**Background**

A public purchasing body for hospitals is tendering a framework for autonomous mobile cargo robots. They carry linen, meals and sterile goods between stores and wards, along corridors shared with patients and staff. Goods stand on flat load carriers with a guide keel underneath. Transfer tables push the carriers on and off at the front or rear of the robot. About 500 robots are needed a year.

**Goals**

- Carry 250 kg at up to 1.2 m/s.
- Work 10 hours on one charge, then recharge unattended within 4 hours.
- Guide the keel, 80 mm wide and 20 mm deep, from up to 75 mm off centre, and hold it sideways.
- Let the hospital take the load top off in one piece, so that other tops can follow.
- Let staff push a robot with a dead battery out of the way.
- Let one technician change the battery (25 kg at most) without lifting gear, and a drive within an hour with hand tools.

This is a premium product: safety and availability come before purchase price, but tenders are still compared on price.

**Constraints**

- Length at most 1,150 mm and width at most 850 mm, over everything that stands out.
- Turns on the spot within a 1,200 mm circle.
- Load surface between 420 and 530 mm above the floor, to suit the tables.
- Empty mass at most 200 kg.
- Ramps of 3 % with full load; hollows and rises of 5 mm under any wheel without losing drive.
- Dry indoor use, IP20.
- ISO 3691-4 for driverless trucks, with personnel detection and stopping to performance level d. A stop button within reach on each side.
- Wear parts to common standards, obtainable from more than one maker.

**Design reasoning**

## What the ramp and the floor ask

1. **Design for 423 kg.** I allow 173 kg for the robot and add the 250 kg load: 423 × 9.81 = 4,150 N. Starting up a 3 % ramp at 0.5 m/s² takes 124 N for the slope, 212 N for acceleration and about 83 N for rolling. That is 419 N, or 21 N m at each of two 200 mm wheels. The hardest case for the structure is both drive wheels on a ridge with the casters lifted: 2,075 N a wheel.

## Turning within 1,200 mm

2. **Drive wheels at mid length, casters at the corners.** The robot then turns in about 1,055 mm, measured over the rear antennas. With the drive axle 300 mm further back, the front corner would sweep a circle of 1.6 m.

3. **The casters carry the load; springs press the drive wheels down.** If the drive wheels carried the load, grip would grow with it, but arms, axles and bearings would work at up to 2 kN all day. Sprung drives see about 640 N each. The casters share 4,150 − 1,280 = 2,870 N. Even if only two carry it, that is 146 kg each against a rating of 200 kg. The price is that grip stays the same when the load grows.

4. **A long swing arm with a low pivot.** The pivot lies 195 mm ahead of the axle and 50 mm above the floor, so driving and braking change the wheel load by only 50/195 = 0.26 of their force. The spring sits 340 mm from the pivot. At 3.5 N/mm, compressed by 90 mm, it gives 315 N, or 549 N at the wheel; the unit's own weight brings this to about 640 N. A 5 mm hollow costs 3.5 × 5 × (340/195)² = 53 N. Travel is ±3°, or 10 mm each way at the wheel.

## 29 N m beside a 50 mm wheel

5. **A geared servo motor.** A hub motor would need 23 times the torque of the 60 × 40 mm motor kit. At the same magnetic loading and 160 mm diameter it would be about 130 mm long, in a wheel 50 mm wide. Two helical stages of 18 to 90 teeth give 25:1. The motor's 1.27 N m becomes 1.27 × 25 × 0.92 = 29 N m against the 21 needed, with 58 N m at peak. At 1.2 m/s the motor turns at 2,865 rpm, below its rated 3,000 at 24 V.

6. **Gears sized at the peak, the axle for the ridge.** 58 N m puts 994 N on the final gear's teeth, 16 mm wide and module 1.25: about 200 MPa at the root, where case-hardened 16MnCr5 endures about 430. The 6205 bearing sits close to the wheel. With 34.5 mm of overhang and 66.5 mm between bearings, the wheel load puts 640 × 101/66.5 = 970 N on it. On the ridge the 25 mm axle bends at 2,075 × 34.5/1,534 = 47 MPa. A notch factor of 3 at the bearing's press fit makes that 141, and 42CrMo4 endures about 500.

7. **Brakes on the rotors.** 1.3 N m × 25 holds 325 N a wheel, 650 N in all, against 124 N on the ramp. A pull knob on each swing arm releases the brake without power. Staff reach it through an opening of 80 × 60 mm in the side panel, closed by a red rubber plug that pulls out by hand. Behind a closed panel, each knob would cost four screws and a key.

## One tunnel through the frame

8. **Two long steel walls, 156 mm apart.** Lasers, controller and battery lie between them; drives and drive electronics lie outside, and only the motors' brakes and encoders reach in through arches in the walls. The frame is S235 plate, mostly 4 mm, with 10 mm at casters and pivots. A tube frame would need a fixture to square each corner; these plates locate each other by tabs and slots.

9. **Lithium iron phosphate cells.** Ten hours at 170 W is 1.7 kWh. Lead-acid at 35 Wh/kg would weigh 49 kg. Eight 72 Ah cells hold 25.6 × 72 = 1,843 Wh in a pack of about 20 kg, which slides out at the rear on acetal rails. Two flush contacts underneath take 25 A from the dock.

10. **Screwed 2 mm aluminium skins.** They carry no payload, so they can be light and come off singly, except that the left rear one takes the door with it.

## Leading the keel

11. **Two HDPE plates, 25 mm thick, with a channel between them.** The channel is 84 mm wide and 23.5 mm deep, and opens to 256 mm at both ends. An 80 mm keel is caught from 128 − 40 = 88 mm off centre. HDPE lets carriers slide without grease. The load goes through a 6 mm deck plate and three beams to two load bars, which stand above the caster lines.

12. **Six bolts hold the deck, and one connector takes its leads.** A key reaches the bolts through holes in the guide plates. All the deck's leads part at one plug, with slack to lift the deck by 200 mm.

## Seeing and stopping

13. **The safety scanner looks out of a slot at 196 mm.** It sees 240°. From 1.2 m/s at 1.2 m/s² the robot needs 0.6 m. With a third more for lost grip, 0.24 m for response, 0.1 m for the scanner and 0.15 m for a foot, the field is 1.3 m long. Slower speeds use shorter fields.

14. **Two ways to cut the drives.** A bought PL d controller reads two independent speed sensors a wheel and switches two contactors in series. It alone feeds the brakes.

15. **Cables move only where they must.** Motor, encoder and speed-sensor cables hang in bows beside the swing arms. Grommets and edge trim line the wall openings, and the light rings' leads are clipped clear of the tyres.

## Making 500 a year

- **Frame, skins, trays, brackets:** laser cut and bent, with no tooling per part. Pivot holes are reamed in line after welding.
- **Gear housings and covers:** milled from 6061 plate, with the cover's bearing seats and motor register in one set-up.
- **Shafts, gears, pins:** turned; teeth hobbed and hardened; seats ground.
- **Load bars and deck beams:** sawn from 40-series extrusion.
- **Guide plates:** routed, with 7 mm holes for M5 screws so that the HDPE can grow.
- **Light diffusers, stop cups, fascia:** injection moulded with draft, as their shapes are dished or crowned.
- **Bought:** casters, bearings, seals, motor kits, brakes, encoders, cells, scanner, computer, safety controller, contactors, connectors and buttons.

## Assembly and service

1. Plug the frame together, weld, ream and coat it.
2. Fit load bars, lasers, slot plates, casters and charge contacts.
3. Fit the power parts.
4. Build the drive units on the bench. Hang the springs slack, lift in the units, push in the pivot pins, then wind down the preload.
5. Fit the controller, lay the harness, slide in the battery.
6. Hang skins and door; lower the wired deck.

To change a drive, raise the robot with the hand jack that comes with it, set it on its stands, take off the side panel and the drive board's lid, slacken the spring, unplug the leads, and remove the release knob, droop nut and pivot pin. The unit comes out from below.

## Check against the brief

- **250 kg:** met for the casters in travel (146 kg on each of two, rated 200), missed at the transfer tables. While a carrier crosses the deck's edge, the near two can take about 200 kg each and the far two can lift. This and the deck's deflection are to be tested. Let-down feet on both sides of the tunnel, front and rear, must bear the edge meanwhile. Their stroke, their drive and what keeps the robot from driving off on them are to be worked out.
- **1.2 m/s:** met at 2,865 rpm on a battery at its nominal voltage; to be tested on a nearly empty one, at 22 V, where holding that speed on the level takes only 4 of the 29 N m. Missed on a site whose ramps give too little grip, as the robot is held to 0.85 m/s there.
- **10 hours:** 1,843/170 = 10.8 h when new, to be tested. Missed as the battery ages: an 8 % loss of capacity uses up the margin. Larger cells must cover ageing and two rear scanners, within 25 kg and 4 h, and the tunnel must grow with them. Both sizes are to be worked out.
- **Recharge in 4 h:** 72/25 = 2.9 h plus the final taper, to be tested.
- **Keel:** met, 88 mm of capture and 2 mm of play a side. A lengthwise hold is missed: only friction keeps the carrier in place, so hard stops must be tested. A catch at each end must lock the keel for travel. How it opens for the transfer tables is to be worked out.
- **Length and width:** met, 1,011 and 740 mm.
- **Turning circle:** met, 1,055 mm.
- **Load surface:** met, 474 mm.
- **Mass:** estimated at 173 kg, to be weighed. What is still to be added must keep within the other 27 kg.
- **3 % ramp:** met for torque. Grip needs a friction of about 0.4 when reversing up, and about 0.5 when stopping at 1.2 m/s² on the way down, to be tested on wet-cleaned floors. Where they give less, the safety controller is set to 0.85 m/s at most, with the 1.3 m field from 0.15 m/s up. That leaves 1.3 − 0.17 − 0.1 − 0.15 = 0.88 m to stop in, which takes 0.41 m/s²; a friction of 0.3 gives that on the way down. The controller can't tell a ramp, so the whole site gives up the 1.2 m/s. To win it back, the field must reach 1.2²/(2 × 0.41) + 0.24 + 0.1 + 0.15 = 2.25 m, within the scanner's 3 m. Whether the corridors leave room for that is to be worked out.
- **5 mm unevenness:** met, with 10 mm of travel and about 585 N left in a hollow.
- **Removable top:** met, six bolts and one plug. The operator panel, antennas and docking sensors leave with it, so another top must bring its own.
- **Pushing a dead robot:** reach met for ward staff where both sides are free, without key or tools, and missed close beside a wall. On each side they pull out the plug, then the knob 46 mm behind the panel's face, and turn it to rest. The plug goes back before anyone pushes, as the wheel turns 30 mm beside the opening. On a 3 % ramp the robot must be held, loaded or empty, as the slope's 124 N beats the 83 N of rolling, and 51 N beats 34 N without a load. Close beside a wall the far knob is out of reach, and turning the robot about that braked wheel swings a corner into the wall. Both brakes must therefore also release from one end of the robot, by a handle that brakes again when let go. How their wires get there is to be worked out. The push force is to be tested.
- **Battery change:** about 20 kg, to be weighed.
- **Drive change in an hour:** to be tested. Hand tools alone don't do it, as the robot must be jacked up, so a hand jack and stands come with it. The buyer has yet to accept them.
- **Stop buttons:** one in each side and one on the operator panel. Those in the sides are only 286 mm above the floor, so reach is missed for anyone standing. Both must rise above the deck, clear of the carriers, and be tested there. Their place and posts are to be worked out from the carriers' width, which the buyer must give.
- **ISO 3691-4, PL d, IP20:** to be tested for forward travel, once the scan plane is lower. At 196 mm it lies only 4 mm under the top of the standard's lying test body, 200 mm in diameter, and passes over it when the front casters stand on a 5 mm rise. Scanner, slot and the caster shelves below must come down, on lower casters; how far is to be worked out. Personnel detection to PL d is missed in reverse: the rear sensors aren't safety rated, so reversing is held to 0.3 m/s. A safety scanner in each rear corner must guard tail and flanks, in turns too, as the battery fills the middle. Their room beside the casters and their fields are to be worked out.
- **Standard wear parts:** met for bearings, seals, bushes and keys; missed for drive wheel treads, gears, guide plates and charge contacts, which are our own. A catalogue wheel must replace ours, on a longer axle that keeps its hub clear of the gear housing. Which one fits the 68 mm between housing and side panel, with its bolt, is to be worked out. Will the buyer accept gears, guide plates and charge contacts cut to our drawings?
- **Price:** not costed; parts and assembly must be priced for 500 a year before release.

One more weak spot: the swing arms hang to 26 mm above the floor, the lowest point between the wheels. With a wheel in a 5 mm hollow 26 − 7 = 19 mm are left, which clears a 5 mm rise.

## Tipping, sliding loads and a blind tail

The model that follows doesn't yet have the let-down feet, the keel catches, the larger cells in a wider tunnel, the rear scanners, the raised stop buttons, the brake releases at one end, the lower scan plane or the catalogue wheel. It isn't released until they are made, parts and assembly are priced and the buyer has accepted jack, stands and the wear parts to our drawings.

design.py (build123d, millimetres) builds the pieces and their assembly, and ends with product, the parts list, where each made piece names the folder of its shop programs. Its other words: bodies: what moves as one, the first standing still; joins: how the copies of a body hold; joints: a tree, each at 0 in the pose drawn; stops: copies that meet at the end of a range; couples: gears, screws, belts and cables; rolls: how it runs on the floor; springs: their two ends; cables: drawn only; order: each copy with the way it comes from, and how far; show: about six seconds of the product at work; along: threaded on before the wire is fixed; bends: pressed aside as the other moves; carries: the load of its use; yearly: how many are made in a year; spec: the ratings, loads, sizes and flows of such a product; drives: what moves each axis; tools: tool points with their payload. Part 1 of 6:

FILE: design.py
"""The front faces -y; the robot's left is +x."""
import math
from functools import cache

from build123d import *


UP, DOWN, LEFT, RIGHT, BACK, AHEAD = (0, 0, 1), (0, 0, -1), (1, 0, 0), (-1, 0, 0), (0, 1, 0), (0, -1, 0)
SIDES = (1, -1)  # left, right
CLEAR = {3: 3.4, 4: 4.5, 5: 5.5, 6: 6.6, 8: 9, 10: 11, 12: 13}  # clearance holes, ISO 273
CLINCH_HOLE = {3: 4.2, 4: 5.4, 5: 6.4, 6: 8.7}


def sin(angle):
    return math.sin(math.radians(angle))


def cos(angle):
    return math.cos(math.radians(angle))


def tan(angle):
    return math.tan(math.radians(angle))


def at(x, y, z, way=UP, across=None):
    """A place whose z points along way, out of the face that a fastener bears on."""
    return Location(Plane((x, y, z), x_dir=across, z_dir=way))


def grid(xs, ys, z=0):
    return [Pos(x, y, z) for x in xs for y in ys]


def pair(half):
    return -half, half


def circle_of(d, count, start=0):
    return [Pos(d / 2 * cos(start + 360 / count * k), d / 2 * sin(start + 360 / count * k)) for k in range(count)]


def lifted(places, height):
    return [place * Pos(0, 0, height) for place in places]


def behind(places, depth):
    """The same places on the far face of what is depth thick, looking the other way."""
    return [place * Pos(0, 0, -depth) * Rot(180, 0, 0) for place in places]


def on(frames, places):
    return [frame * place for frame in frames for place in places]


def copies_of(piece, places):
    return [place * piece for place in places]


# ---- Skins
HALF_L, HALF_W, BASE_H, SKIN_Z, SKIN_T, SEAM = 481.5, 346, 383, 45, 2, 1
FRONT_FLAT, FRONT_ANGLE, CORNER_R, CREASE_R = 190, 36, 70, 6
REAR_FLAT, REAR_ANGLE = 195, 42
FRONT_CUT, REAR_CUT = (HALF_W - FRONT_FLAT) * tan(FRONT_ANGLE), (HALF_W - REAR_FLAT) * tan(REAR_ANGLE)
UPPER_LEAN, LOWER_LEAN = 3, 4
SLOT_Z0, SLOT_Z1, SLOT_END = 183, 209, -140
SCAN_Z = (SLOT_Z0 + SLOT_Z1) / 2
NOTCH_FOOT, NOTCH_TOP, NOTCH_Z = 138, 114, 77
PANEL_BULGE, PANEL_R, PANEL_Z = 238, 437, (SKIN_Z + BASE_H) / 2
INSIDE_W, INSIDE_L = HALF_W - SKIN_T, HALF_L - SKIN_T
FRONT_SCREW_X, UPPER_SCREW_Z, LOWER_SCREW_Z = 163, (238, 278), 156
PANEL_SCREW_Y, SKIN_SCREW_Y, SLOT_SCREW_Y = 186, 230, 250
LOW_SCREW_Z, TOP_SCREW_Z, OVER_SLOT_Z, UNDER_SLOT_Z = 66, 362, 230, 163
SKIN_HOLE = 6  # for flanged M4 screws, with room for the welded frame's tolerance
PLATE_L, PLATE_H, PLATE_Z, THIN = 252, 50, 239, 1
DISC_D, DISC_TOP_D, DISC_H, DISC_Z, CAP_D, DISC_WALL, SPRUE_D = 206, 182, 13, 215, 176, 2.2, 3.5
RING_OD, RING_ID, LED_CIRCLE, DISC_BOSS_CIRCLE, RING_PLUG_R, RING_GAP, BOARD_T = 188, 124, 174, 144, 72, 0.5, 1.6
STOP_Y, STOP_Z, RECESS_H, RECESS_DEPTH, RECESS_AHEAD, CUP_WALL = -187, 286, 70, 20, 53, 2.5
STOP_HOLE = 22.3  # IEC 60947-5-1 panel hole
MARKER_D, MARKER_X = 47, 49
DOOR_HALF, REAR_SCREW_X, REAR_SCREW_Z, DOOR_SWING = 84, 125, (66, 320), 120
HINGE_X, HINGE_OUT, LEAF_T, HINGE_Z, HINGE_HOLE_X, HINGE_HOLE_Z = DOOR_HALF + SEAM / 2, 3.5, 2, (115, 275), 20, 14
LATCH_X, LATCH_Z, LATCH_HOLE, CAM_L, CAM_PLAY = -50, 130, 19.2, 36, 0.5
TOF_Z, TOF_L, TOF_W, TOF_HOLE_X, TOF_STANDOFF, TOF_EYE = 215, 40, 28, 15, 5, 12  # the chip lies 0.6 behind its window
TOF_X, TOF_ALONG, SERVICE_Z = 166, 32, (270, 305)

UPPER_FACE = at(0, -HALF_L, SLOT_Z1, (0, -cos(UPPER_LEAN), sin(UPPER_LEAN)), LEFT)
LOWER_FACE = at(0, -HALF_L, SLOT_Z0, (0, -cos(LOWER_LEAN), -sin(LOWER_LEAN)), LEFT)
UPPER_SCREWS = on([UPPER_FACE], grid(pair(FRONT_SCREW_X), [z - SLOT_Z1 for z in UPPER_SCREW_Z]))
LOWER_SCREWS = on([LOWER_FACE], grid(pair(FRONT_SCREW_X), [LOWER_SCREW_Z - SLOT_Z0]))


def side_places(spots, sides=SIDES):
    return [at(s * HALF_W, y, z, (s, 0, 0), AHEAD) for s in sides for y, z in spots]


def rear_chamfer(side, along, z):
    """A place on the rear corner's outer face, measured from the rear crease."""
    return at(side * (REAR_FLAT + along * cos(REAR_ANGLE)), HALF_L - along * sin(REAR_ANGLE), z,
              (side * sin(REAR_ANGLE), cos(REAR_ANGLE), 0), (-cos(REAR_ANGLE), side * sin(REAR_ANGLE), 0))


ROOF_SIDE_SCREWS = side_places([(-SLOT_SCREW_Y, OVER_SLOT_Z)])
UPPER_SIDE_SCREWS = ROOF_SIDE_SCREWS + side_places([(-SKIN_SCREW_Y, TOP_SCREW_Z)])
LOWER_SIDE_SCREWS = side_places([(-SLOT_SCREW_Y, UNDER_SLOT_Z), (-SKIN_SCREW_Y, LOW_SCREW_Z)])
PANEL_SPOTS = [(y, z) for y in pair(PANEL_SCREW_Y) for z in (LOW_SCREW_Z, TOP_SCREW_Z)]
REAR_SPOTS = [(SKIN_SCREW_Y, LOW_SCREW_Z), (SKIN_SCREW_Y, TOP_SCREW_Z)]
REAR_SCREWS = side_places(REAR_SPOTS) + [at(s * REAR_SCREW_X, HALF_L, z, BACK) for s in SIDES for z in REAR_SCREW_Z]
DISCS = [at(s * HALF_W, 0, DISC_Z, (s, 0, 0), (0, s, 0)) for s in SIDES]
DISC_BOSSES = circle_of(DISC_BOSS_CIRCLE, 4, 45)
CUPS = lifted(side_places([(STOP_Y, STOP_Z)]), -SKIN_T)
CUP_EAR_X, CUP_EAR_Y = 18, 44
CUP_STUDS = grid([-38], pair(30)) + grid([CUP_EAR_X], pair(CUP_EAR_Y))  # all round the button, to take a blow of the hand
STOPS = lifted(CUPS, -RECESS_DEPTH)
HINGES = [at(HINGE_X, HALF_L, z, BACK, LEFT) for z in HINGE_Z]
FIXED_LEAF_HOLES, DOOR_LEAF_HOLES = (grid([x], pair(HINGE_HOLE_Z)) for x in (HINGE_HOLE_X, -HINGE_HOLE_X))
LATCH = at(LATCH_X, HALF_L, LATCH_Z, BACK, RIGHT)
# Five sensors of 52 degrees each see the whole width from 300 behind the tail; nearer, at 150, their gaps are under 30
TOFS = [*(place for s in SIDES for place in (rear_chamfer(s, TOF_ALONG, TOF_Z), at(s * TOF_X, HALF_L, TOF_Z, BACK, RIGHT))), at(0, HALF_L, TOF_Z, BACK, RIGHT)]
SERVICE_SOCKETS = [at(-TOF_X, HALF_L, z, BACK) for z in SERVICE_Z]  # pendant and Ethernet
TOF_HOLES, TOF_PLUG = grid(pair(TOF_HOLE_X), [0]), (0, -9)

# ---- Frame: welded steel
FRAME_T, HEAVY_T, BEND_R = 4, 10, 4
TUNNEL, NOSE_Y, WING_Y, WING_X = 78, -460, 224, 270
WALL_X, POST_X, TAIL_Y = TUNNEL + FRAME_T, INSIDE_W - FRAME_T, INSIDE_L - FRAME_T
BAR, SLOT_W, SLOT_LIP, SLOT_DEPTH = 40, 8, 4.5, 12.5  # 40-series profile, slot 8
FRAME_TOP = BASE_H - BAR
WALL_TOP = FRAME_TOP - FRAME_T
CASTER_H, CASTER_X, CASTER_Y, CASTER_D, CASTER_TRAIL, CASTER_PAD = 170, 200, 332, 127, 35, 7
LINER_T, SLOT_WALL_H, SLOT_WALL_Z, GUSSET_L, GUSSET_Z, HANGER_T, HANGER_AHEAD = 2, 80, 182, 60, 47, 6, 38
FLOOR_Z, ROOF_Z, LINER_BACK = CASTER_H + HEAVY_T, SLOT_Z1 + 1, -330
SHELF_Z, SHELF_FRONT, BATTERY_WALL_Y = 170, -298, 76
BAR_X, BAR_L, BAR_SCREW_Y = CASTER_X, 840, (-CASTER_Y, -75, 75, CASTER_Y)
SPEAKER_X, SPEAKER_Z, SPEAKER_HOLE = 150, 290, 56
WINDOW_L, WINDOW_H, SIGNAL_WINDOW, POWER_WINDOW = 120, 30, (-145, 285), (0, 307)
HATCH_HALF, HATCH_Y0, HATCH_Y1, COVER_HALF = 75, -298, 66, 112
CASTERS = [at(s * CASTER_X, y, CASTER_H, UP, BACK) for y in pair(CASTER_Y) for s in SIDES]
CASTER_HOLES = grid(pair(30), pair(40))  # caster plate, holes 80 x 60
LINER_SPOTS = [(125, 420), (295, 275)]
LINER_SCREWS = [at(s * x, -y, CASTER_H, DOWN) for s in SIDES for x, y in LINER_SPOTS]
ROOF_SCREW_X = (125, 240)
ROOF_SCREWS = [at(s * x, -WING_Y - FRAME_T - LINER_T, OVER_SLOT_Z, AHEAD) for s in SIDES for x in ROOF_SCREW_X]
BAR_SCREWS = [at(s * BAR_X, y, WALL_TOP, DOWN, BACK) for s in SIDES for y in BAR_SCREW_Y]
COVER_SCREWS = grid(pair(100), (-285, -115, 55), FRAME_TOP + SKIN_T)
SPEAKERS = [at(s * SPEAKER_X, -WING_Y, SPEAKER_Z, BACK, LEFT) for s in SIDES]
SPEAKER_HOLES = grid(pair(27), pair(27))
WALL_WINDOWS = [at(s * WALL_X, y, z, (s, 0, 0), BACK) for s in SIDES for y, z in (SIGNAL_WINDOW, POWER_WINDOW)]
DECK_SOCKET = Pos(0, -385, FRAME_TOP)  # all the deck's leads part here
USER_SOCKETS = [Pos(x, y, FRAME_TOP) for x, y in ((130, 85), (-135, -119))]  # a top module's power; its signals and stop circuit
RING_LEAD_D, LOOM_D, STRAP_T, EAR_T, EAR_REACH = 4, 14, 1.5, 2.5, 8  # a P-clip's strap and ear; its screw stands that far from the cable
RING_CLIPS = [at(s * x, y, WALL_TOP, DOWN, (s, 1, 0)) for s in SIDES for x, y in ((160, -138), (270, -28))]  # they keep the light rings' leads off the tyres

# ---- Drive unit, in its own frame: z outward along the axle from the arm's inner face, x toward the pivot
WHEEL_D, WHEEL_W, TRACK, HUB_D = 200, 50, 584, 160
AXLE_Z, ARM_X, PIVOT, PIVOT_DROP, ARM_SWING = WHEEL_D / 2, 246, 195, 50, 3
PIVOT_Z = AXLE_Z - PIVOT_DROP  # low, so that driving and braking change the wheel's load by only 0.26 of their force
UNITS = [at(s * ARM_X, 0, AXLE_Z, (s, 0, 0), AHEAD) for s in SIDES]
WHEEL_Z0 = TRACK / 2 - WHEEL_W / 2 - ARM_X
WEB_Z0, WEB_Z1, AXLE_D, SLEEVE_D, END_WASHER_T = 35, 63, 25, 32, 5
PINION_TEETH, WHEEL_TEETH, BACKLASH = 18, 90, 0.08
FIRST_MODULE, FINAL_MODULE, FIRST_CENTRES, FINAL_CENTRES = 1, 1.25, 56, 70
HELIX = math.degrees(math.acos(FIRST_MODULE * (PINION_TEETH + WHEEL_TEETH) / 2 / FIRST_CENTRES))
STAGE_RATIO = WHEEL_TEETH / PINION_TEETH
FIRST_Z, FIRST_W, FINAL_Z, FINAL_W = -41, 12, -24, 16
FIRST_BORE, FINAL_BORE, PRESS = 17, 28, 0.03
JOURNAL_PRESS, SEAT_LEAD = 0.01, 1  # m5 journals for the inner rings; the outer rings stand still under their load, and slide into H7 seats by hand
COUNTER, MOTOR = Pos(FINAL_CENTRES, 0), Pos(FINAL_CENTRES + FIRST_CENTRES, 0)
COUNTER_TURNED = COUNTER * Rot(0, 0, 180 / PINION_TEETH)
CASE_FLOOR, CASE_SPLIT, CASE_BACK, NOSE_D, NOSE_L, SEAL_D, SEAL_W, END_PLAY = -14, -49, -65, 68, 30, 47, 7, 0.3
CASE_OUTLINE = [(-72, -68, 16), (62, -68, 60), (172, -46, 20), (172, 46, 20), (62, 68, 60), (-72, 68, 16)]
GEAR_ROOMS = [(Pos(), 124), (COUNTER, 101), (MOTOR, 30)]
ARM_BOLTS = grid([-55], pair(52)) + grid([48], pair(57))
CASE_SCREWS = ARM_BOLTS + on([MOTOR], grid([0], pair(38)))
CASE_DOWELS, CASE_SCREW_SINK, NOSE_BORE = [Pos(-64, 36), Pos(160, -10)], 5.5, 44
ARM_THREAD, CASE_THREAD, MOTOR_THREAD, WHEEL_BOLT_DEPTH, DOWEL_DEPTH = 17, 11, 9.5, 18, 10
# The safety controller's own speed sensor looks through the housing's rear wall at the final gear's teeth, 0.9 from their tips
PICKUP, PICKUP_D, PICKUP_L, PICKUP_FLANGE, PICKUP_HOLE = at(CASE_OUTLINE[0][0], 0, FINAL_Z, RIGHT, BACK), 10, 11.5, 4, Pos(22, 0)
HUB_HOLES, HUB_HOLE_D = lifted(circle_of(96, 6, 30), WEB_Z1), 25
BEARINGS = {"6205": (25, 52, 15), "6004": (20, 42, 12), "6002": (15, 32, 9), "6201": (12, 32, 10), "6000": (10, 26, 8)}  # ISO 15
AXLE_BEARING_Z = 4
KEYS = {"wheel": (8, 7, 22, 4), "final": (8, 7, 14, 4), "first": (5, 5, 10, 3)}  # DIN 6885 A: width, height, length, depth in the shaft
WHEEL_KEY_Z, FINAL_KEY_Z, FIRST_KEY_Z = 48, FINAL_Z - 0.5, FIRST_Z - 1
WAVE_OD, WAVE_ID, WAVE_H, WAVE_STRIP, WAVE_TURNS, WAVES = 25.6, 20, 1.4, 0.3, 3, 3  # the spring that holds the rotor against its pinion's thrust
BOND = 0.06  # the gap that the stator's adhesive fills
MOTOR_D, FLANGE_D, FLANGE_T, SPIGOT_D, STATOR_D, STATOR_BORE, STACK, WINDING = 76, 100, 8, 40, 60, 35, 40, 8
FRONT_BEARING_Z, STACK_Z, GLAND_Z, GLAND_FLAT, MOTOR_END, SHIELD_END, REAR_BEARING_Z = -66, -87, -144, 36, -157, -167, -154
BRAKE_D, BRAKE_L, ENCODER_L, TAIL_D, TAIL_FLAT, SHAFT_END, CAP_END, CAP_FLANGE, CAP_OD, CAP_ID, CAP_BOTTOM = 50, 24, 14, 8, 3.5, -203, -216, 5, 58, 54, 6
BRAKE_SCREW_SINK, ENCODER_CIRCLE, PHASING = 5, 38, 20  # slots of +-20 degrees, either way round, reach every electrical angle of the ten poles
RIM_H, PILOT_D, PILOT_H, PILOT_PLAY = 2, 20, 1.5, 0.03  # the end shield's rim centres brake and cap, and the brake's bore the encoder: within 0.1 of the shaft in all
FLANGE_SCREWS, SHIELD_SCREWS, BRAKE_SCREWS, ENCODER_SCREWS = circle_of(88, 4, 45), circle_of(68, 4, 45), circle_of(43, 3, 30), circle_of(ENCODER_CIRCLE, 2)
SIGNAL_GLAND = Pos(0, 14)
# The brake's hand release: a knob on the arm pulls its lever by a wire, and rests pulled out after a quarter turn
LEVER_Z, LEVER_ROOT, LEVER_EYE, LEVER_HOLE, RELEASE_STROKE = SHIELD_END - 12, 20, 58, 10, 5
YOKE_D, YOKE_L, LEVER_THREAD = 8, 12, 6  # the lever screws into the brake's release shaft through the cap
YOKE_TOP, BOOT = LEVER_ROOT + YOKE_D / 2, at(CAP_OD / 2, 0, LEVER_Z + 0.6, LEFT, BACK)  # the boot sits at the middle of the lever's swing
LEVER, RELEASE = at(0, 0, LEVER_Z, LEFT, BACK), MOTOR * Pos(LEVER_EYE, 0, HEAVY_T)
KNOB_WAY_L, KNOB_WAY_H, KNOB_WAYS = 80, 60, side_places([(-170, 108)])  # staff reach the knob through the side panel, once its plug is pulled out
TUBE_D, TUBE_Z0, TUBE_Z1, PIN_D, BUSH_D, BUSH_L, BUSH_FLANGE, LUG_PLAY = 30, -84, 26, 16, 22, 22, 3, 0.5
LUG_Z = (TUBE_Z0 - BUSH_FLANGE - LUG_PLAY - HEAVY_T, TUBE_Z1 + BUSH_FLANGE + LUG_PLAY)
LUG_X = [ARM_X + z + HEAVY_T / 2 for z in LUG_Z]
CLIP_GROOVE, CLIP_T = 12, 1.3  # DIN 6799 12
CLIP_Z = (LUG_Z[0] - CLIP_T - 0.4, LUG_Z[1] + HEAVY_T + 0.4)
# 3.5 N/mm, preloaded by 90: with its own weight each wheel presses on the floor with about 640 N, and with 585 N in a hollow of 5.
# The brake's 325 N then asks a friction of 0.59, and the full load backing up a 3 % slope 0.4. The casters keep 420 N of the empty robot.
# The guide backs off 73 along the rod, which leaves the spring slack with the arm hanging: so it stands while pivot pin and droop nut go on or come off.
SPRING_Y, SPRING_IN, SPRING_D, SPRING_WIRE, SPRING_COILS, SPRING_FREE, SPRING_FITTED = 145, 27, 40, 4, 16, 200, 110
SPRING_Z, HANGER_Z, ROD_TOP, ROD_L, BUFFER_H, GUIDE_FLANGE = AXLE_Z + HEAVY_T / 2, 308, 325, 280, 10, 8
BUFFER_D, BUFFER_BORE, GUIDE_THREAD = 26, 11, 24
GUIDE_SPANNER_HOLES = [at(22 * s, 0, SPRING_Z + SPRING_FITTED + GUIDE_FLANGE / 2, (s, 0, 0)) for s in SIDES]
SEAT_TRAVEL = (PIVOT + SPRING_Y) * sin(ARM_SWING) + 0.5
BUMP_Z, DROOP_Z = SPRING_Z + SEAT_TRAVEL, SPRING_Z - HEAVY_T - SEAT_TRAVEL
RODS = [Pos(s * (ARM_X - SPRING_IN), SPRING_Y) for s in SIDES]

# ---- Battery, in the tunnel
RAIL_W, RAIL_H, RAIL_X, SIDE_RAIL_Z, RAIL_Y0, RAIL_Y1, RAMP_L, RAMP_H = 22, 5, 50, 240, 110, 470, 20, 4
CELL_W, CELL_T, CELL_H, POLE_X, POLE_H, CELLS, PAD_T, SHELL_T, LINK_T = 135, 29, 210, 40, 5, 8, 3, 1.5, 2
PACK_W, PACK_H, PACK_FRONT, PACK_MID = CELL_W + 2 * PAD_T, 236, 110, 166
CELL_PITCH = CELL_T + THIN  # a separator lies between two cells
FOAM_T, FOAM_FITTED = 5, 3.5  # the end pads insulate the stack of cells and take up its tolerance
STACK_L = CELLS * CELL_PITCH - THIN
PACK_REAR = PACK_MID + HEAVY_T + STACK_L + 2 * FOAM_FITTED
PACK_Z = SKIN_Z + FRAME_T + RAIL_H + SHELL_T + PACK_H / 2
PACK_TOP, CELL_Z = PACK_Z + PACK_H / 2 + SHELL_T, PACK_Z - PACK_H / 2 + PAD_T
CELL_Y = [PACK_MID + HEAVY_T + FOAM_FITTED + CELL_T / 2 + CELL_PITCH * k for k in range(CELLS)]
POLE_Z = CELL_Z + CELL_H + POLE_H
PAD_L, STRIP_W, STRIP_H = STACK_L - 2, 12, PACK_H - PAD_T - CELL_H
PACK_PLATES = [at(0, y, PACK_Z, BACK, RIGHT) for y in (PACK_FRONT, PACK_MID, PACK_REAR)]
TOP_SCREW_X, STRAP_SPAN, STRAP_FOOT = 25, PACK_REAR - PACK_MID, 2
SHELL_HOLES = [at(PACK_W / 2 + SHELL_T, y, HEAVY_T / 2, LEFT) for y in (-95, 0, 95)] + [at(x, PACK_H / 2 + SHELL_T, HEAVY_T / 2, BACK) for x in pair(TOP_SCREW_X)]
NOTCH_W, NOTCH_DEPTH, LEAD_NOTCHES = 16, 20, [Pos(x, PACK_H / 2) for x in (0, POLE_X)]
HALF_TURNS = [Pos(), Rot(0, 0, 180)]
PLUG_Z, PLUG_W, PLUG_H, PLUG_HOLES = 255, 70, 24, grid(pair(48), [0])
PLUG_FLOAT, FLOAT_BUSH_H = 2, 5  # the socket floats 2 each way, and its funnel gathers the plug
BUFFERS = [at(x, BATTERY_WALL_Y + FRAME_T, 140, BACK) for x in pair(45)]  # they stop the pack 4 before its plug bottoms
PLUG_AT, HANDLE_AT, MANAGER_AT, MANAGER_H = Pos(0, PLUG_Z - PACK_Z), Pos(0, 70), Pos(0, -53), 106
FUSE_AT, FUSE_SPAN, HOLDER_H = at(POLE_X + 6, 52, 0, DOWN, BACK), 30, 6  # on the inner plate, under the plus lead's notch
HANDLE_HOLES, MANAGER_HOLES, RETAINER_X, RETAINER_Z = grid(pair(56), [0]), grid(pair(50), pair(56)), 40, (280, 318)
SOCKET = at(0, BATTERY_WALL_Y + FRAME_T, PLUG_Z, BACK, RIGHT)
RAIL_SCREW_Y, RAIL_SINK = (-165, 0, 145), 0.5
FLOOR_RAILS = grid(pair(RAIL_X), [(RAIL_Y0 + RAIL_Y1) / 2], SKIN_Z + FRAME_T)
SIDE_RAILS = [at(s * TUNNEL, (RAIL_Y0 + RAIL_Y1) / 2, SIDE_RAIL_Z, (-s, 0, 0), (0, 0, s)) for s in SIDES]  # they lead the plug to within 1 of its socket
TOP_RAIL_L, TOP_RAIL_T, TOP_RAIL_HOLES = 310, 15, grid(pair(120), [0])
TOP_RAILS = [at(x, RAIL_Y0 + TOP_RAIL_L / 2, PACK_TOP + 1.5 + RAIL_W / 2, LEFT, BACK) for x in (TUNNEL - TOP_RAIL_T, -TUNNEL)]  # they keep the pack level as it is drawn
BLOCK_L, BLOCK_W, BLOCK_T, CHARGE_Y, CONTACT_L, CONTACT_W, CONTACT_T, CONTACT_X = 250, 80, 10, 176, 96, 50, 3, 68
STUD_X, STUD_Y, STUD_L = 34, 13, 25
DOCK_RAMP_Y, DOCK_RAMP_L, DOCK_RAMP_H = 28, 24, 8  # the dock's contacts ride up it on to the flush plates
CONTACT_STUDS, BLOCK_HOLES = grid([STUD_X], pair(STUD_Y)), grid([0], pair(25))
BLOCK = Pos(0, CHARGE_Y, SKIN_Z)
CONTACTS = [BLOCK * turn * Pos(CONTACT_X, 0, -BLOCK_T) for turn in HALF_TURNS]

# ---- Lasers, controller and power parts
SCANNER_Y, SCANNER_TOP, LOW_LASER_Y, LOW_LASER_TOP, LOW_SCAN_Z = -400, 262, -415, 120, 62
BRACKET_T, BRACKET_L, BRACKET_Y, BRACKET_HOLE_Y, BRACKET_HOLE_Z = 3, 130, -385, 40, 22
BRACKETS = [Pos(0, BRACKET_Y, z) for z in (SCANNER_TOP, LOW_LASER_TOP)]
BRACKET_HALVES, BRACKET_HOLES = on(BRACKETS, HALF_TURNS), [at(TUNNEL, y, BRACKET_HOLE_Z, LEFT) for y in pair(BRACKET_HOLE_Y)]
SCANNER_HOLES, LOW_LASER_HOLES = grid(pair(45), pair(35)), grid(pair(20), [LOW_LASER_Y - BRACKET_Y])
LASER_SCREWS = on(BRACKETS[:1], lifted(SCANNER_HOLES, BRACKET_T)) + on(BRACKETS[1:], lifted(LOW_LASER_HOLES, BRACKET_T))
CORE_Y, CORE_HALF_W, CORE_HALF_L, CORE_H, CORE_FOOT, STANDOFF_H = -178, 72, 102, 24, 16, 8
CORE = Pos(0, CORE_Y, SHELF_Z)
CORE_HOLES = grid(pair(55), pair(CORE_HALF_L + 9))
COMPUTER_AT, COMPUTER_HOLES, COMPUTER_PORT_Y = Pos(0, -59, STANDOFF_H), grid(pair(45), pair(31)), 26  # Pico-ITX, 100 x 72
SINK_Y, SINK_H, FAN_W, FAN_T, FAN_HOLES = -8, 30, 50, 10, grid(pair(20), pair(20))
FAN_AT = Pos(0, SINK_Y, SINK_H)
POWER_AT, POWER_W, POWER_L, POWER_HOLES = Pos(0, 40, STANDOFF_H), 132, 114, grid(pair(44), pair(51))
PORT_X, PORT_Y, REAR_PORT_Y, REAR_PORT_X = 58, [-45 + 15 * k for k in range(7)], 48, (-29, 0, 28)
INNER_PORTS = {"stop": (-10, 35), "speed": (12.5, 35), "pendant": (-10, 25), "user": (7, 25)}
DRIVER_L, DRIVER_W, DRIVER_GAP, DRIVER_HOLES = 130, 100, 5, grid(pair(60), pair(45))
DRIVERS = [at(s * WALL_X, 0, 228, (s, 0, 0), (0, s, 0)) for s in SIDES]
DRIVER_PORTS = {"supply": (30, 39), "motor": (-16, -39), "control": (-58, 22), "feedback": (-40, 41), "brake": (48, -39), "resistor": (59, -8)}
DRIVER_BOARDS = lifted(DRIVERS, SHELL_T + DRIVER_GAP)
TRAY_HALF_L, TRAY_HALF_W, TRAY_H, LID_FOOT, WAY_D, WAY_H, WAY_X = 68.5, 58, 62, 95, 20, 45, 50
TRAY_WAYS = [at(x, s * TRAY_HALF_W, WAY_H, (0, s, 0)) for s, xs in ((1, (DRIVER_PORTS["supply"][0], -WAY_X)), (-1, (DRIVER_PORTS["motor"][0], *pair(WAY_X)))) for x in xs]
LID_HOLES = grid(pair(87), pair(26))
CONTACTORS, BUS, (PRECHARGE, RELAY) = grid((36, -36), [-34], SHELF_Z), Pos(0, 14, SHELF_Z), grid((36, -36), [52], SHELF_Z)
RESISTORS, DIODE = [at(s * WALL_X, 85, 125, (s, 0, 0), BACK) for s in SIDES], at(WALL_X, 174, 125, LEFT, UP)
CONVERTER, CONVERTER_W, CONVERTER_H, RELAY_H = at(WALL_X, -160, 236, LEFT, BACK), 56, 28, 30  # the wall takes the converter's 8 W
BOX_L, BOX_W, BOX_H, BOX_HOLES = 96, 92, 52, grid(pair(38), pair(51))
BOXES = [at(s * WALL_X, 170, 273, (s, 0, 0), BACK) for s in SIDES]  # fuse box and safety controller, each behind a side panel
FOOT_HOLES, LONG_FOOT_HOLES, FOOT_T, CONTACTOR_H, BUS_H, THERMAL_PAD_AT = grid(pair(26), [0]), grid(pair(52), [0]), 5, 52, 20, Pos(0, -12, SHELL_T)
CONTACTOR_STUDS, BUS_STUDS, DIODE_STUDS = grid((11, -11), [0], CONTACTOR_H), grid((33, 11, -11, -33), [0], BUS_H), grid(pair(13), [0], BUS_H)
HOLDER_STUDS, COLLAR_H, TERMINAL_L = grid(pair(FUSE_SPAN / 2), [0], HOLDER_H), 4, 16  # all M6, and long enough for three lugs, washer and nut
SADDLE_H, CLIP_H, DUCT_X, CHARGE_LEAD_Y, UPPER_LANE_Z = CONTACT_X + STUD_X - WALL_X, 5, 60, 108, 314  # how the harness is held

# ---- Tabs and slots, which square the frame before it is welded; a tab's z points into the plate that takes it
TAB_L, TAB_OUT, TAB_PLAY, BAR_TAB_L = 20, FRAME_T - 0.5, 0.2, 12
WING_MID, SHELF_MID, LUG_TAB_Z = WING_Y + FRAME_T / 2, CASTER_H + HEAVY_T / 2, 80
FLOOR_TABS = [at(s * TUNNEL, y, SKIN_Z + FRAME_T / 2, (s, 0, 0), BACK) for s in SIDES for y in (260, 440)]
BATTERY_WALL_TABS = [at(s * TUNNEL, BATTERY_WALL_Y + FRAME_T / 2, z, (s, 0, 0), UP) for s in SIDES for z in (80, 280)]
CONTROLLER_TABS = [at(s * TUNNEL, y, SHELF_Z - FRAME_T / 2, (s, 0, 0), BACK) for s in SIDES for y in (-205, 20)]
BAR_TABS = [at(s * TUNNEL, PACK_REAR + HEAVY_T / 2, RETAINER_Z[1], (s, 0, 0), UP) for s in SIDES]
WALL_TOP_TABS = [at(TUNNEL + FRAME_T / 2, y, WALL_TOP, UP, BACK) for y in (-400, 200, 400)]
WALL_TAIL_TABS = [at(TUNNEL + FRAME_T / 2, TAIL_Y, z, BACK, UP) for z in (70, 300)]
WING_WALL_TABS = [at(WALL_X, WING_MID, z, RIGHT, UP) for z in (100, 290)]
WING_POST_TAB, WING_TOP_TAB = at(POST_X, WING_MID, 135, LEFT, UP), at(240, WING_MID, WALL_TOP, UP, LEFT)
SHELF_WALL_TABS = [at(WALL_X, y, SHELF_MID, RIGHT, BACK) for y in (262, 420)]
SHELF_WING_TABS = [at(x, WING_Y + FRAME_T, SHELF_MID, AHEAD, LEFT) for x in (125, 240)]
LUG_TABS, GUSSET_TAB = [at(x, WING_Y, LUG_TAB_Z, BACK, UP) for x in LUG_X], at(LUG_X[1], -WING_Y - FRAME_T, 135, BACK, UP)
HANGER_WING_TAB = at(ARM_X - SPRING_IN, WING_Y, HANGER_Z + HANGER_T / 2, BACK, LEFT)
HANGER_TOP_TAB = at(ARM_X - SPRING_IN, SPRING_Y - HANGER_AHEAD + HANGER_T / 2, WALL_TOP, UP, LEFT)

# ---- Deck
BEAM_H, BEAM_L, BEAM_Y, BEAM_SCREW_X = 60, 520, (-340, 0, 340), 110
DECK_T, GUIDE_T, SKIRT_T, SKIRT_R, DECK_FRONT = 6, 25, 1.5, 3, -474
DECK_Z = BASE_H + BEAM_H
GUIDE_Z = DECK_Z + DECK_T
DECK_TOP = GUIDE_Z + GUIDE_T
CHANNEL_HALF, FUNNEL_HALF, FUNNEL_Y, STRIP_HOLE_D, STRIP_HOLE_Y = 42, 128, 356, 18, (-200, 50, 110)
GUIDE_SPOTS, GUIDE_SINK = [(155, -445), (155, 0), (155, 445), (58, -300), (58, 0), (58, 300), (314, -314), (314, 314)], 5
GUIDE_SCREWS = [Pos(s * x, y, DECK_TOP - GUIDE_SINK) for s in SIDES for x, y in GUIDE_SPOTS]
# The deck comes off in one piece by six bolts, which stay captive under the guide plates. They are tightened to 16 N m, and press through washer and deck plate with 10 kN
BEAM_BOLTS, DECK_SCREWS = grid(pair(BAR_X), BEAM_Y, GUIDE_Z), grid(pair(BEAM_SCREW_X), BEAM_Y, GUIDE_Z)
BEAM_WASHER_D, BEAM_WASHER_T, BOLT_ROOM_D, BOLT_ROOM_H, KEY_HOLE = 21, 4, 24, 18, 9
LOOM_CLIP, DECK_LANE_X = at(-50, -215, DECK_Z, DOWN, BACK), BEAM_L / 2 + 15  # the deck's leads pass the beams' ends
STRIP_STUDS = grid([0], (-420, -140, 170, 420), GUIDE_Z + SKIRT_T)
SKIRT_SCREW_Z, SKIRT_SCREW_X, SKIRT_BRACKET_AT = 400, 27, 73
SKIRT_CORNERS = [place for s in SIDES for place in (
    at(s * (FRONT_FLAT + SKIRT_BRACKET_AT * cos(FRONT_ANGLE)), DECK_FRONT + SKIRT_BRACKET_AT * sin(FRONT_ANGLE), SKIRT_SCREW_Z,
       (s * sin(FRONT_ANGLE), -cos(FRONT_ANGLE), 0), (cos(FRONT_ANGLE), s * sin(FRONT_ANGLE), 0)),
    rear_chamfer(s, SKIRT_BRACKET_AT, SKIRT_SCREW_Z))]
SKIRT_HOLES = grid(pair(SKIRT_SCREW_X), [0])
SKIRT_BRACKET_HOLES = [at(x, DECK_Z - SKIRT_SCREW_Z - BRACKET_T, -22, AHEAD) for x in pair(SKIRT_SCREW_X)]
FASCIA_L, FASCIA_H, FASCIA_DEPTH, FASCIA_END, FASCIA_FLAT, FASCIA_WALL, FASCIA_SEAT = 368, 88, 30, 17, 80, 3, 21
FASCIA = at(0, DECK_FRONT, 403, AHEAD, LEFT)
FASCIA_HOLES, LOOP_X, LEAD_HOLE = grid(pair(143), [-3]), (-45, 14, 48), Pos(48, 14)
BLADE_AT, BLADE_L, BLADE_H = Pos(-62, 10), 110, 36  # the 5G antenna
SENSOR_L, SENSOR_H, SENSOR_T = 80, 58, 22
SENSORS = side_places([(-80, 422)])
SENSOR_HOLES = grid(pair(28), [0])
ANTENNAS = [rear_chamfer(s, 157, 428) for s in SIDES]
OPERATOR = at(HALF_W, 190, 429, LEFT, BACK)
OPERATOR_L, OPERATOR_H, SCREEN_AT, SCREEN_L, SCREEN_H, BUTTON_HOLE = 184, 80, Pos(6, 0), 76, 54, 16.2
PANEL_STOP_AT, BRAKE_BUTTON_AT, ON_AT, OFF_AT, KEY_AT = Pos(-65, 22), Pos(-65, -20), Pos(72, 25), Pos(72, 0), Pos(72, -25)
BUTTONS = [PANEL_STOP_AT, BRAKE_BUTTON_AT, ON_AT, OFF_AT, KEY_AT]
OPERATOR_ROOM = (298, 104, 280, 18)  # x from, y from, y to, height in the guide plate


# ---- Sketches and features that many pieces use
def outline(points, plane=Plane.XY):
    """A closed sketch through (u, v) points; a third number rounds that corner, a negative one chamfers it."""
    with BuildSketch(plane) as sketch:
        Polygon(*[p[:2] for p in points], align=None)
        for u, v, size in (p for p in points if len(p) == 3):
            corner = sketch.vertices().sort_by_distance((u, v, 0))[0]
            fillet(corner, size) if size > 0 else chamfer(corner, -size)
    return sketch.sketch


def mirrored(half):
    """The points of an outline's +u half, followed by their mirror image."""
    return half + [(-p[0], *p[1:]) for p in reversed(half)]


def inset(points, by):
    """An open line moved to its left."""
    spots = [Vector(p[0], p[1]) for p in points]
    normals = [Vector(0, 0, 1).cross((b - a).normalized()) for a, b in zip(spots, spots[1:])]
    moved = [p + (m + n) * (by / (1 + m.dot(n))) for p, m, n in zip(spots, normals[:1] + normals, normals + normals[-1:])]
    return [(p.X, p.Y) for p in moved]


def bent(points, thickness, plane=Plane.XY):
    """The section of bent sheet that lies left of a line; each inner point carries its bend's inside radius."""
    other = inset(points, thickness)
    near, far = [points[0]], [other[0]]
    for a, b, c, twin in zip(points, points[1:], points[2:], other[1:]):
        turns_left = (b[0] - a[0]) * (c[1] - b[1]) > (b[1] - a[1]) * (c[0] - b[0])
        near.append((*b[:2], b[2] + thickness * turns_left))
        far.append((*twin, b[2] + thickness * (not turns_left)))
    return outline(near + [points[-1], other[-1]] + far[::-1], plane)


def oblong(length, width, radius=0, place=Pos()):
    """A rectangle about a place, with round corners, or round ends if the radius is half its width."""
    with BuildSketch(Plane(place)) as sketch:
        if 2 * radius == min(length, width):
            SlotOverall(max(length, width), 2 * radius, rotation=90 * (width > length))
        elif radius:
            RectangleRounded(length, width, radius)
        else:
            Rectangle(length, width)
    return sketch.sketch


def discs(places, d):
    with BuildSketch(*[Plane(place) for place in places]) as sketch:
        Circle(d / 2)
    return sketch.sketch


def hexagon(across_flats, place=Pos()):
    with BuildSketch(Plane(place)) as sketch:
        RegularPolygon(across_flats / 2, 6, major_radius=False)
    return sketch.sketch


def half_section(points):
    """A turned piece's section through (diameter, z) points."""
    return outline([(p[0] / 2, *p[1:]) for p in points], Plane.XZ)


def stepped(start, steps, edge=0.5):
    """The (diameter, z) points of a shaft from z = start through (diameter, end z) steps, chamfered at its ends."""
    points, z = [(0, start)], start
    for d, end in steps:
        points += [(d, z), (d, end)]
        z = end
    points[1], points[-1] = (*points[1], -edge), (*points[-1], -edge)
    return points + [(0, z)]


def holes(places, d, depth, above=0.5):
    extrude(discs(lifted(places, above), d), -depth - above, mode=Mode.SUBTRACT)


def window(sketch, depth):
    extrude(sketch, depth, both=True, mode=Mode.SUBTRACT)


def tabs(places, thickness, length=TAB_L):
    for place in places:
        extrude(oblong(length, thickness, 0, place), TAB_OUT)


def slots(places, thickness, length=TAB_L):
    for place in places:
        window(oblong(length + 2 * TAB_PLAY, thickness + 2 * TAB_PLAY, 0, place), FRAME_T + 1)


def both_ways(places, axis):
    """The places, and the same mirrored along x (0) or y (1)."""
    flip = (-1, 1, 1) if axis == 0 else (1, -1, 1)
    planes = [[[a * b for a, b in zip(v, flip)] for v in (plane.origin, plane.z_dir, plane.x_dir)] for plane in map(Plane, places)]
    return places + [at(*origin, way, across) for origin, way, across in planes]


def drilled(places, d, depth):
    """Blind holes that end in the drill's point."""
    with BuildPart(mode=Mode.PRIVATE) as drill:
        revolve(half_section([(0, 1), (d, 1), (d, -depth), (0, -depth - d / 2 / tan(59))]), Axis.Z)
    add([place * drill.part for place in places], mode=Mode.SUBTRACT)


def tapped(places, d, depth):
    """Blind threads, drilled three pitches deeper."""
    drilled(places, TAP_DRILL[d], depth + 3 * PITCH[d])
    holes(places, d, depth)


def clip_holes(clips, bore):
    """Where the screws of these P-clips stand."""
    return on(clips, [Pos(0, bore / 2 + EAR_REACH)])


def countersunk(places, d, depth, sink=0):
    with Locations(places):
        CounterSinkHole(CLEAR[d] / 2, 1.12 * d + sink, depth, 90)


PITCH = {3: 0.5, 4: 0.7, 5: 0.8, 6: 1, 8: 1.25, 10: 1.5, 12: 1.75}
TAP_DRILL = {3: 2.5, 4: 3.3, 5: 4.2, 6: 5, 8: 6.8, 10: 8.5, 12: 10.2}


# ---- Skins
def panel_edge(end, gap=0):
    """The disc whose rim is the side panel's front (-1) or rear (1) edge, seen from the side."""
    return discs([at(0, end * (PANEL_BULGE - PANEL_R), PANEL_Z, LEFT)], 2 * (PANEL_R + gap))


def band(z0, z1):
    return outline([(-2 * HALF_L, z0), (2 * HALF_L, z0), (2 * HALF_L, z1), (-2 * HALF_L, z1)], Plane.YZ)


def front_section(z, lean):
    """The front skins' section, square to their leaning creases."""
    half = [(FRONT_FLAT, 0, CREASE_R), (HALF_W, FRONT_CUT, CORNER_R - SKIN_T), (HALF_W, 320)]
    return bent(mirrored(half)[3:] + half, SKIN_T, Plane((0, -HALF_L, z), x_dir=LEFT, z_dir=(0, sin(lean), cos(lean))))


def make_upper_front_skin():
    with BuildPart() as skin:
        extrude(front_section(SLOT_Z1, UPPER_LEAN), 220, both=True)
        extrude(band(SLOT_Z1, BASE_H), 2 * HALF_W, both=True, mode=Mode.INTERSECT)
        window(panel_edge(-1, SEAM), 2 * HALF_W)
        holes(UPPER_SCREWS, CLEAR[6] + 0.4, 3)
        holes(UPPER_SIDE_SCREWS, SKIN_HOLE, 3)
    return skin.part


def make_lower_front_skin():
    slope = (NOTCH_FOOT - NOTCH_TOP) / (NOTCH_Z - SKIN_Z)
    with BuildPart() as skin:
        extrude(front_section(SLOT_Z0, -LOWER_LEAN), 220, both=True)
        extrude(band(SKIN_Z, SLOT_Z0), 2 * HALF_W, both=True, mode=Mode.INTERSECT)
        window(panel_edge(-1, SEAM), 2 * HALF_W)
        window(outline(mirrored([(NOTCH_FOOT + 8 * slope, SKIN_Z - 8 - SLOT_Z0), (NOTCH_TOP, NOTCH_Z - SLOT_Z0, 10)]), Plane(LOWER_FACE)), 5)
        holes(LOWER_SCREWS, CLEAR[6] + 0.4, 3)
        holes(LOWER_SIDE_SCREWS, SKIN_HOLE, 3)
    return skin.part


def make_side_panel():
    """Flat, and the same on both sides."""
    with BuildPart() as panel:
        extrude(band(SKIN_Z, BASE_H), SKIN_T)
        for end in SIDES:
            extrude(panel_edge(end), SKIN_T, mode=Mode.INTERSECT)
        for end_y, z, height in ((SLOT_END, SCAN_Z, SLOT_Z1 - SLOT_Z0), (STOP_Y + RECESS_H / 2, STOP_Z, RECESS_H)):
            window(oblong(200, height, height / 2, at(0, end_y - 100, z, LEFT, BACK)), 5)
        face = Pos(SKIN_T - HALF_W, 0, 0)
        holes(on([face], side_places(PANEL_SPOTS, [1])), SKIN_HOLE, 3)
        holes(on([face * DISCS[0]], DISC_BOSSES), CLEAR[3], 3)
        holes(on([face * CUPS[0] * Pos(0, 0, SKIN_T)], CUP_STUDS), 4, 3)
        window(oblong(26, 16, 4, face * DISCS[0] * Pos(0, RING_PLUG_R)), 5)  # the ring board's plug
        window(oblong(KNOB_WAY_L, KNOB_WAY_H, KNOB_WAY_H / 2, face * KNOB_WAYS[0]), 5)  # the way to the brake's release knob
        holes([face * DISCS[0]], 8, 3)  # clears the diffuser's sprue
    return panel.part


def rear_skin(side):
    line = [(HALF_W, 150), (HALF_W, HALF_L - REAR_CUT, CREASE_R), (REAR_FLAT, HALF_L, CREASE_R), (DOOR_HALF + SEAM, HALF_L)]
    with BuildPart() as skin:
        extrude(bent(line, SKIN_T, Plane.XY.offset(SKIN_Z)), BASE_H - SKIN_Z)
        window(panel_edge(1, SEAM), 2 * HALF_W)
        holes([place for place in REAR_SCREWS if place.position.X > 0], SKIN_HOLE, 3)
        holes(TOFS[:2], TOF_EYE, 3)
        holes(on(TOFS[:2], TOF_HOLES), CLINCH_HOLE[3], 3)
        if side > 0:
            holes(on(HINGES, FIXED_LEAF_HOLES), SKIN_HOLE, 3)
        else:
            mirror(about=Plane.YZ, mode=Mode.REPLACE)
            holes(SERVICE_SOCKETS, BUTTON_HOLE + 0.3, 3)
    return skin.part


def make_left_rear_skin():
    return rear_skin(1)


def make_right_rear_skin():
    return rear_skin(-1)


def make_battery_door():
    with BuildPart() as door:
        extrude(oblong(2 * DOOR_HALF, BASE_H - SKIN_Z, 2, at(0, INSIDE_L, PANEL_Z, BACK, LEFT)), SKIN_T)
        holes(on(HINGES, DOOR_LEAF_HOLES), CLINCH_HOLE[4], 3)
        holes([LATCH], LATCH_HOLE, 3)
        holes(TOFS[4:], TOF_EYE, 3)
        holes(on(TOFS[4:], TOF_HOLES), CLINCH_HOLE[3], 3)
    return door.part


def make_name_plate():
    with BuildPart() as plate:
        extrude(oblong(PLATE_L, PLATE_H, 2), THIN)
    return plate.part


def flat_disc(d, thickness):
    with BuildPart() as disc:
        extrude(discs([Pos()], d), thickness)
    return disc.part


def make_marker():
    return flat_disc(MARKER_D, THIN)


def make_rear_sensor_window():
    return flat_disc(TOF_EYE + 8, THIN)


def make_disc_cap():
    return flat_disc(CAP_D - 0.6, SKIN_T)


def make_light_diffuser():
    """An opal dish whose sloping rim glows; the dark cap lies in its top."""
    floor, seat, rim = DISC_H - SKIN_T, RING_GAP + BOARD_T, 0.2
    inward = 2 * DISC_WALL * math.sqrt(2)
    with BuildPart() as dish:
        revolve(half_section([(DISC_D, rim), (DISC_D - 0.1, rim + 1), (DISC_TOP_D, DISC_H), (CAP_D + 0.2, DISC_H), (CAP_D, floor), (0, floor), (0, floor - DISC_WALL),
                              (DISC_TOP_D + 2 * (SKIN_T + DISC_WALL) - inward, floor - DISC_WALL, 1.5), (DISC_D + 2 - inward, rim)]), Axis.Z)
        extrude(discs([Pos(0, 0, rim)], SPRUE_D), floor - rim - 1, taper=-2)  # the sprue's stub
        extrude(discs(lifted(DISC_BOSSES, seat), 6), floor - seat - 1, taper=-1)
        fillet([edge for root in dish.faces().filter_by(Plane.XY).sort_by(SortBy.AREA)[-1].inner_wires() for edge in root.edges()], 0.6)
        holes(behind(DISC_BOSSES, -seat), 2.4, 7)
    return dish.part


def make_light_ring_board():
    with BuildPart() as board:
        extrude(discs([Pos()], RING_OD), BOARD_T)
        holes(lifted([Pos()], BOARD_T), RING_ID, 3)
        holes(lifted(DISC_BOSSES, BOARD_T), 3.2, 3)
    return board.part

def cup_section(grow):
    half = RECESS_H / 2 + grow
    with BuildSketch() as sketch:
        with BuildLine():
            ThreePointArc((0, half), (-half, 0), (0, -half))
            FilletPolyline((0, -half), (RECESS_AHEAD + grow, -half), (RECESS_AHEAD + grow, half), (0, half), radius=6 + grow)
        make_face()
    return sketch.sketch


def make_stop_cup():
    """The recess behind the side panel in which a stop button sits."""
    with BuildPart() as cup:
        extrude(oblong(109, 83, 6, Pos(4.5, 0)), -CUP_WALL, taper=2)
        extrude(oblong(22, 2 * CUP_EAR_Y + 12, 6, Pos(CUP_EAR_X, 0)), -CUP_WALL, taper=2)
        extrude(cup_section(CUP_WALL), -RECESS_DEPTH - CUP_WALL, taper=3)
        fillet(cup.edges().group_by(Axis.Z)[0], 2 + CUP_WALL)
        fillet(cup.faces().filter_by(Plane.XY).sort_by(Axis.Z)[1].inner_wires()[0].edges(), 1)
        extrude(cup_section(0), -RECESS_DEPTH, taper=3, mode=Mode.SUBTRACT)
        fillet(cup.faces().filter_by(Plane.XY).sort_by(Axis.Z)[1].edges(), 2)
        holes([Pos(0, 0, -RECESS_DEPTH)], STOP_HOLE, 4)
        holes(CUP_STUDS, CLEAR[4], 4)
    return cup.part


def make_rear_sensor_board():
    with BuildPart() as board:
        extrude(oblong(TOF_L, TOF_W, 2), BOARD_T)
        holes(lifted(TOF_HOLES, BOARD_T), 3.2, 3)
    return board.part


# ---- Deck
def deck_edge(by):
    """The left half of the deck's outline, by inside the skirt's outer face, from front to rear."""
    line = [(0, DECK_FRONT), (FRONT_FLAT, DECK_FRONT), (HALF_W, DECK_FRONT + FRONT_CUT), (HALF_W, HALF_L - REAR_CUT), (REAR_FLAT, HALF_L), (0, HALF_L)]
    start, *corners, end = inset(line, by)
    return [start, *((*p, r) for p, r in zip(corners, (SKIRT_R, CORNER_R - by, SKIRT_R, SKIRT_R))), end]


def deck_skirt(side):
    start, front, corner, *rear, end = deck_edge(0)
    line = [(SEAM / 2, start[1]), front, (*corner[:2], CORNER_R - SKIRT_T), *rear, (SEAM / 2, end[1])]
    with BuildPart() as skirt:
        extrude(bent(line, SKIRT_T, Plane.XY.offset(BASE_H + SEAM)), DECK_TOP - BASE_H - SEAM)
        window(oblong(2 * FUNNEL_HALF, 2 * GUIDE_T, 1, at(0, 0, GUIDE_Z + SKIRT_T + GUIDE_T, AHEAD, LEFT)), 2 * HALF_L)
        holes(on(SKIRT_CORNERS[:2], SKIRT_HOLES) + on(SENSORS[:1], SENSOR_HOLES), CLEAR[4] + 0.5, 3)
        holes([FASCIA * FASCIA_HOLES[1]], CLINCH_HOLE[4], 3)
        holes(SENSORS[:1], 16, 3)
        holes(ANTENNAS[:1], 12.2, 3)
        if side > 0:
            holes([FASCIA * LEAD_HOLE], 20, 3)
            holes(on([OPERATOR], BUTTONS), BUTTON_HOLE + 0.3, 3)
            window(oblong(SCREEN_L + 1, SCREEN_H + 1, 2, OPERATOR * SCREEN_AT), 3)
        else:
            mirror(about=Plane.YZ, mode=Mode.REPLACE)
    return skirt.part


def make_left_deck_skirt():
    return deck_skirt(1)


def make_right_deck_skirt():
    return deck_skirt(-1)


def guide_outline():
    start, *corners, end = deck_edge(SKIRT_T + 1)
    return outline([(FUNNEL_HALF, start[1]), *corners, (FUNNEL_HALF, end[1]), (CHANNEL_HALF, FUNNEL_Y), (CHANNEL_HALF, -FUNNEL_Y)])


def operator_room():
    x, y0, y1, _ = OPERATOR_ROOM
    return outline([(x, y0, 8), (HALF_W + 20, y0), (HALF_W + 20, y1), (x, y1, 8)])


def guide_plate(side):
    screws = [Pos(x, y, GUIDE_T) for x, y in GUIDE_SPOTS]
    with BuildPart() as plate:
        extrude(guide_outline(), GUIDE_T)
        holes(screws, 7, GUIDE_T + 1)  # with room for the plate to grow
        holes(screws, 12, GUIDE_SINK)
        holes(grid([BAR_X], BEAM_Y, GUIDE_T), KEY_HOLE, GUIDE_T)
        holes(behind(grid([BAR_X], BEAM_Y), 0), BOLT_ROOM_D, BOLT_ROOM_H)
        if side > 0:
            extrude(operator_room(), OPERATOR_ROOM[3], mode=Mode.SUBTRACT)
        else:
            mirror(about=Plane.YZ, mode=Mode.REPLACE)
    return plate.part


def make_left_guide_plate():
    return guide_plate(1)


def make_right_guide_plate():
    return guide_plate(-1)


def make_centre_strip():
    start, *_, end = deck_edge(SKIRT_T + 0.3)
    with BuildPart() as strip:
        extrude(outline(mirrored([(FUNNEL_HALF - 1, start[1], 0.5), (CHANNEL_HALF - 1, -FUNNEL_Y), (CHANNEL_HALF - 1, FUNNEL_Y), (FUNNEL_HALF - 1, end[1], 0.5)])), SKIRT_T)
        holes(grid([0], STRIP_HOLE_Y, SKIRT_T), STRIP_HOLE_D, 3)
        holes(lifted(STRIP_STUDS, -GUIDE_Z), 4, 3)
    return strip.part


def make_deck_plate():
    with BuildPart() as plate:
        extrude(outline(mirrored(deck_edge(SKIRT_T + 0.5)[1:-1]), Plane.XY.offset(DECK_Z)), DECK_T)
        for place in grid(pair(180), pair(170), DECK_Z):
            window(oblong(200, 260, 20, place), 10)
        extrude(operator_room(), DECK_TOP, mode=Mode.SUBTRACT)
        holes(BEAM_BOLTS, CLEAR[8], 8)
        holes(clip_holes([LOOM_CLIP], LOOM_D), 4, 8)
        holes(grid([0], STRIP_HOLE_Y, GUIDE_Z), STRIP_HOLE_D + 2, 8)
        holes(STRIP_STUDS, CLEAR[5], 10)
        countersunk(DECK_SCREWS, 6, 8)
        holes(GUIDE_SCREWS, 5, 30)
        holes(on(SKIRT_CORNERS, SKIRT_BRACKET_HOLES), 5, 12)
    return plate.part


def make_skirt_bracket():
    """In the frame of a skirt corner: y up, z out of the skirt."""
    top = DECK_Z - SKIRT_SCREW_Z
    with BuildPart() as bracket:
        extrude(bent([(top, -34), (top, -SKIRT_T, BRACKET_T + 1), (-12, -SKIRT_T)], BRACKET_T, Plane.YZ), SKIRT_SCREW_X + 12, both=True)
        holes(SKIRT_HOLES, CLINCH_HOLE[4], 6)
        holes(SKIRT_BRACKET_HOLES, CLEAR[6], 4)
    return bracket.part


def profile_section(height):
    """40-series aluminium profile with a slot in each face."""
    slot = mirrored([(SLOT_W / 2, 1), (SLOT_W / 2, -SLOT_LIP), (10, -SLOT_LIP, 0.5), (10, -7.5), (5, -SLOT_DEPTH, 0.5)])
    with BuildSketch() as sketch:
        RectangleRounded(BAR, height, 4)
        for turn, reach in ((0, height), (90, BAR), (180, height), (270, BAR)):
            add(Rot(0, 0, turn) * Pos(0, reach / 2) * outline(slot), mode=Mode.SUBTRACT)
        with GridLocations(BAR - 10, height - 10, 2, 2):
            RectangleRounded(5, 5, 1, mode=Mode.SUBTRACT)
        if height > BAR:
            with GridLocations(BAR - 14, 32, 2, 2):
                RectangleRounded(8, 6, 1, mode=Mode.SUBTRACT)
            with GridLocations(0, 21, 1, 2):
                RectangleRounded(13, 9, 1, mode=Mode.SUBTRACT)
        Circle(3.4, mode=Mode.SUBTRACT)
    return sketch.sketch


def make_load_bar():
    with BuildPart() as bar:
        extrude(profile_section(BAR), BAR_L / 2, both=True)
    return bar.part


def make_deck_beam():
    with BuildPart() as beam:
        extrude(profile_section(BEAM_H), BEAM_L / 2, both=True)
        holes([at(0, BEAM_H / 2, z, BACK) for z in pair(BAR_X)], CLEAR[8], BEAM_H + 1)
    return beam.part


def fascia_body(less):
    """The crowned outer body, or the room inside it."""
    half, top, end = FASCIA_L / 2, FASCIA_DEPTH - less, FASCIA_END - less
    with BuildPart() as body:
        extrude(oblong(FASCIA_L - 2 * less, FASCIA_H - 2 * less, 13 - less), top + 1, taper=2)
        with BuildSketch(Plane.XZ):
            with BuildLine():
                Line((-FASCIA_FLAT, top), (FASCIA_FLAT, top))
                for s in SIDES:
                    TangentArc((s * FASCIA_FLAT, top), (s * (half + 1), end), tangent=(s, 0))
                Polyline((-half - 1, end), (-half - 1, -1), (half + 1, -1), (half + 1, end))
            make_face()
        extrude(amount=FASCIA_H, both=True, mode=Mode.INTERSECT)
        crown = [f for f in body.faces() if f.normal_at().Z > 0.5]
        fillet([e for f in crown for e in f.edges() if sum(e in g.edges() for g in crown) == 1], 10 - less)
    return body.part
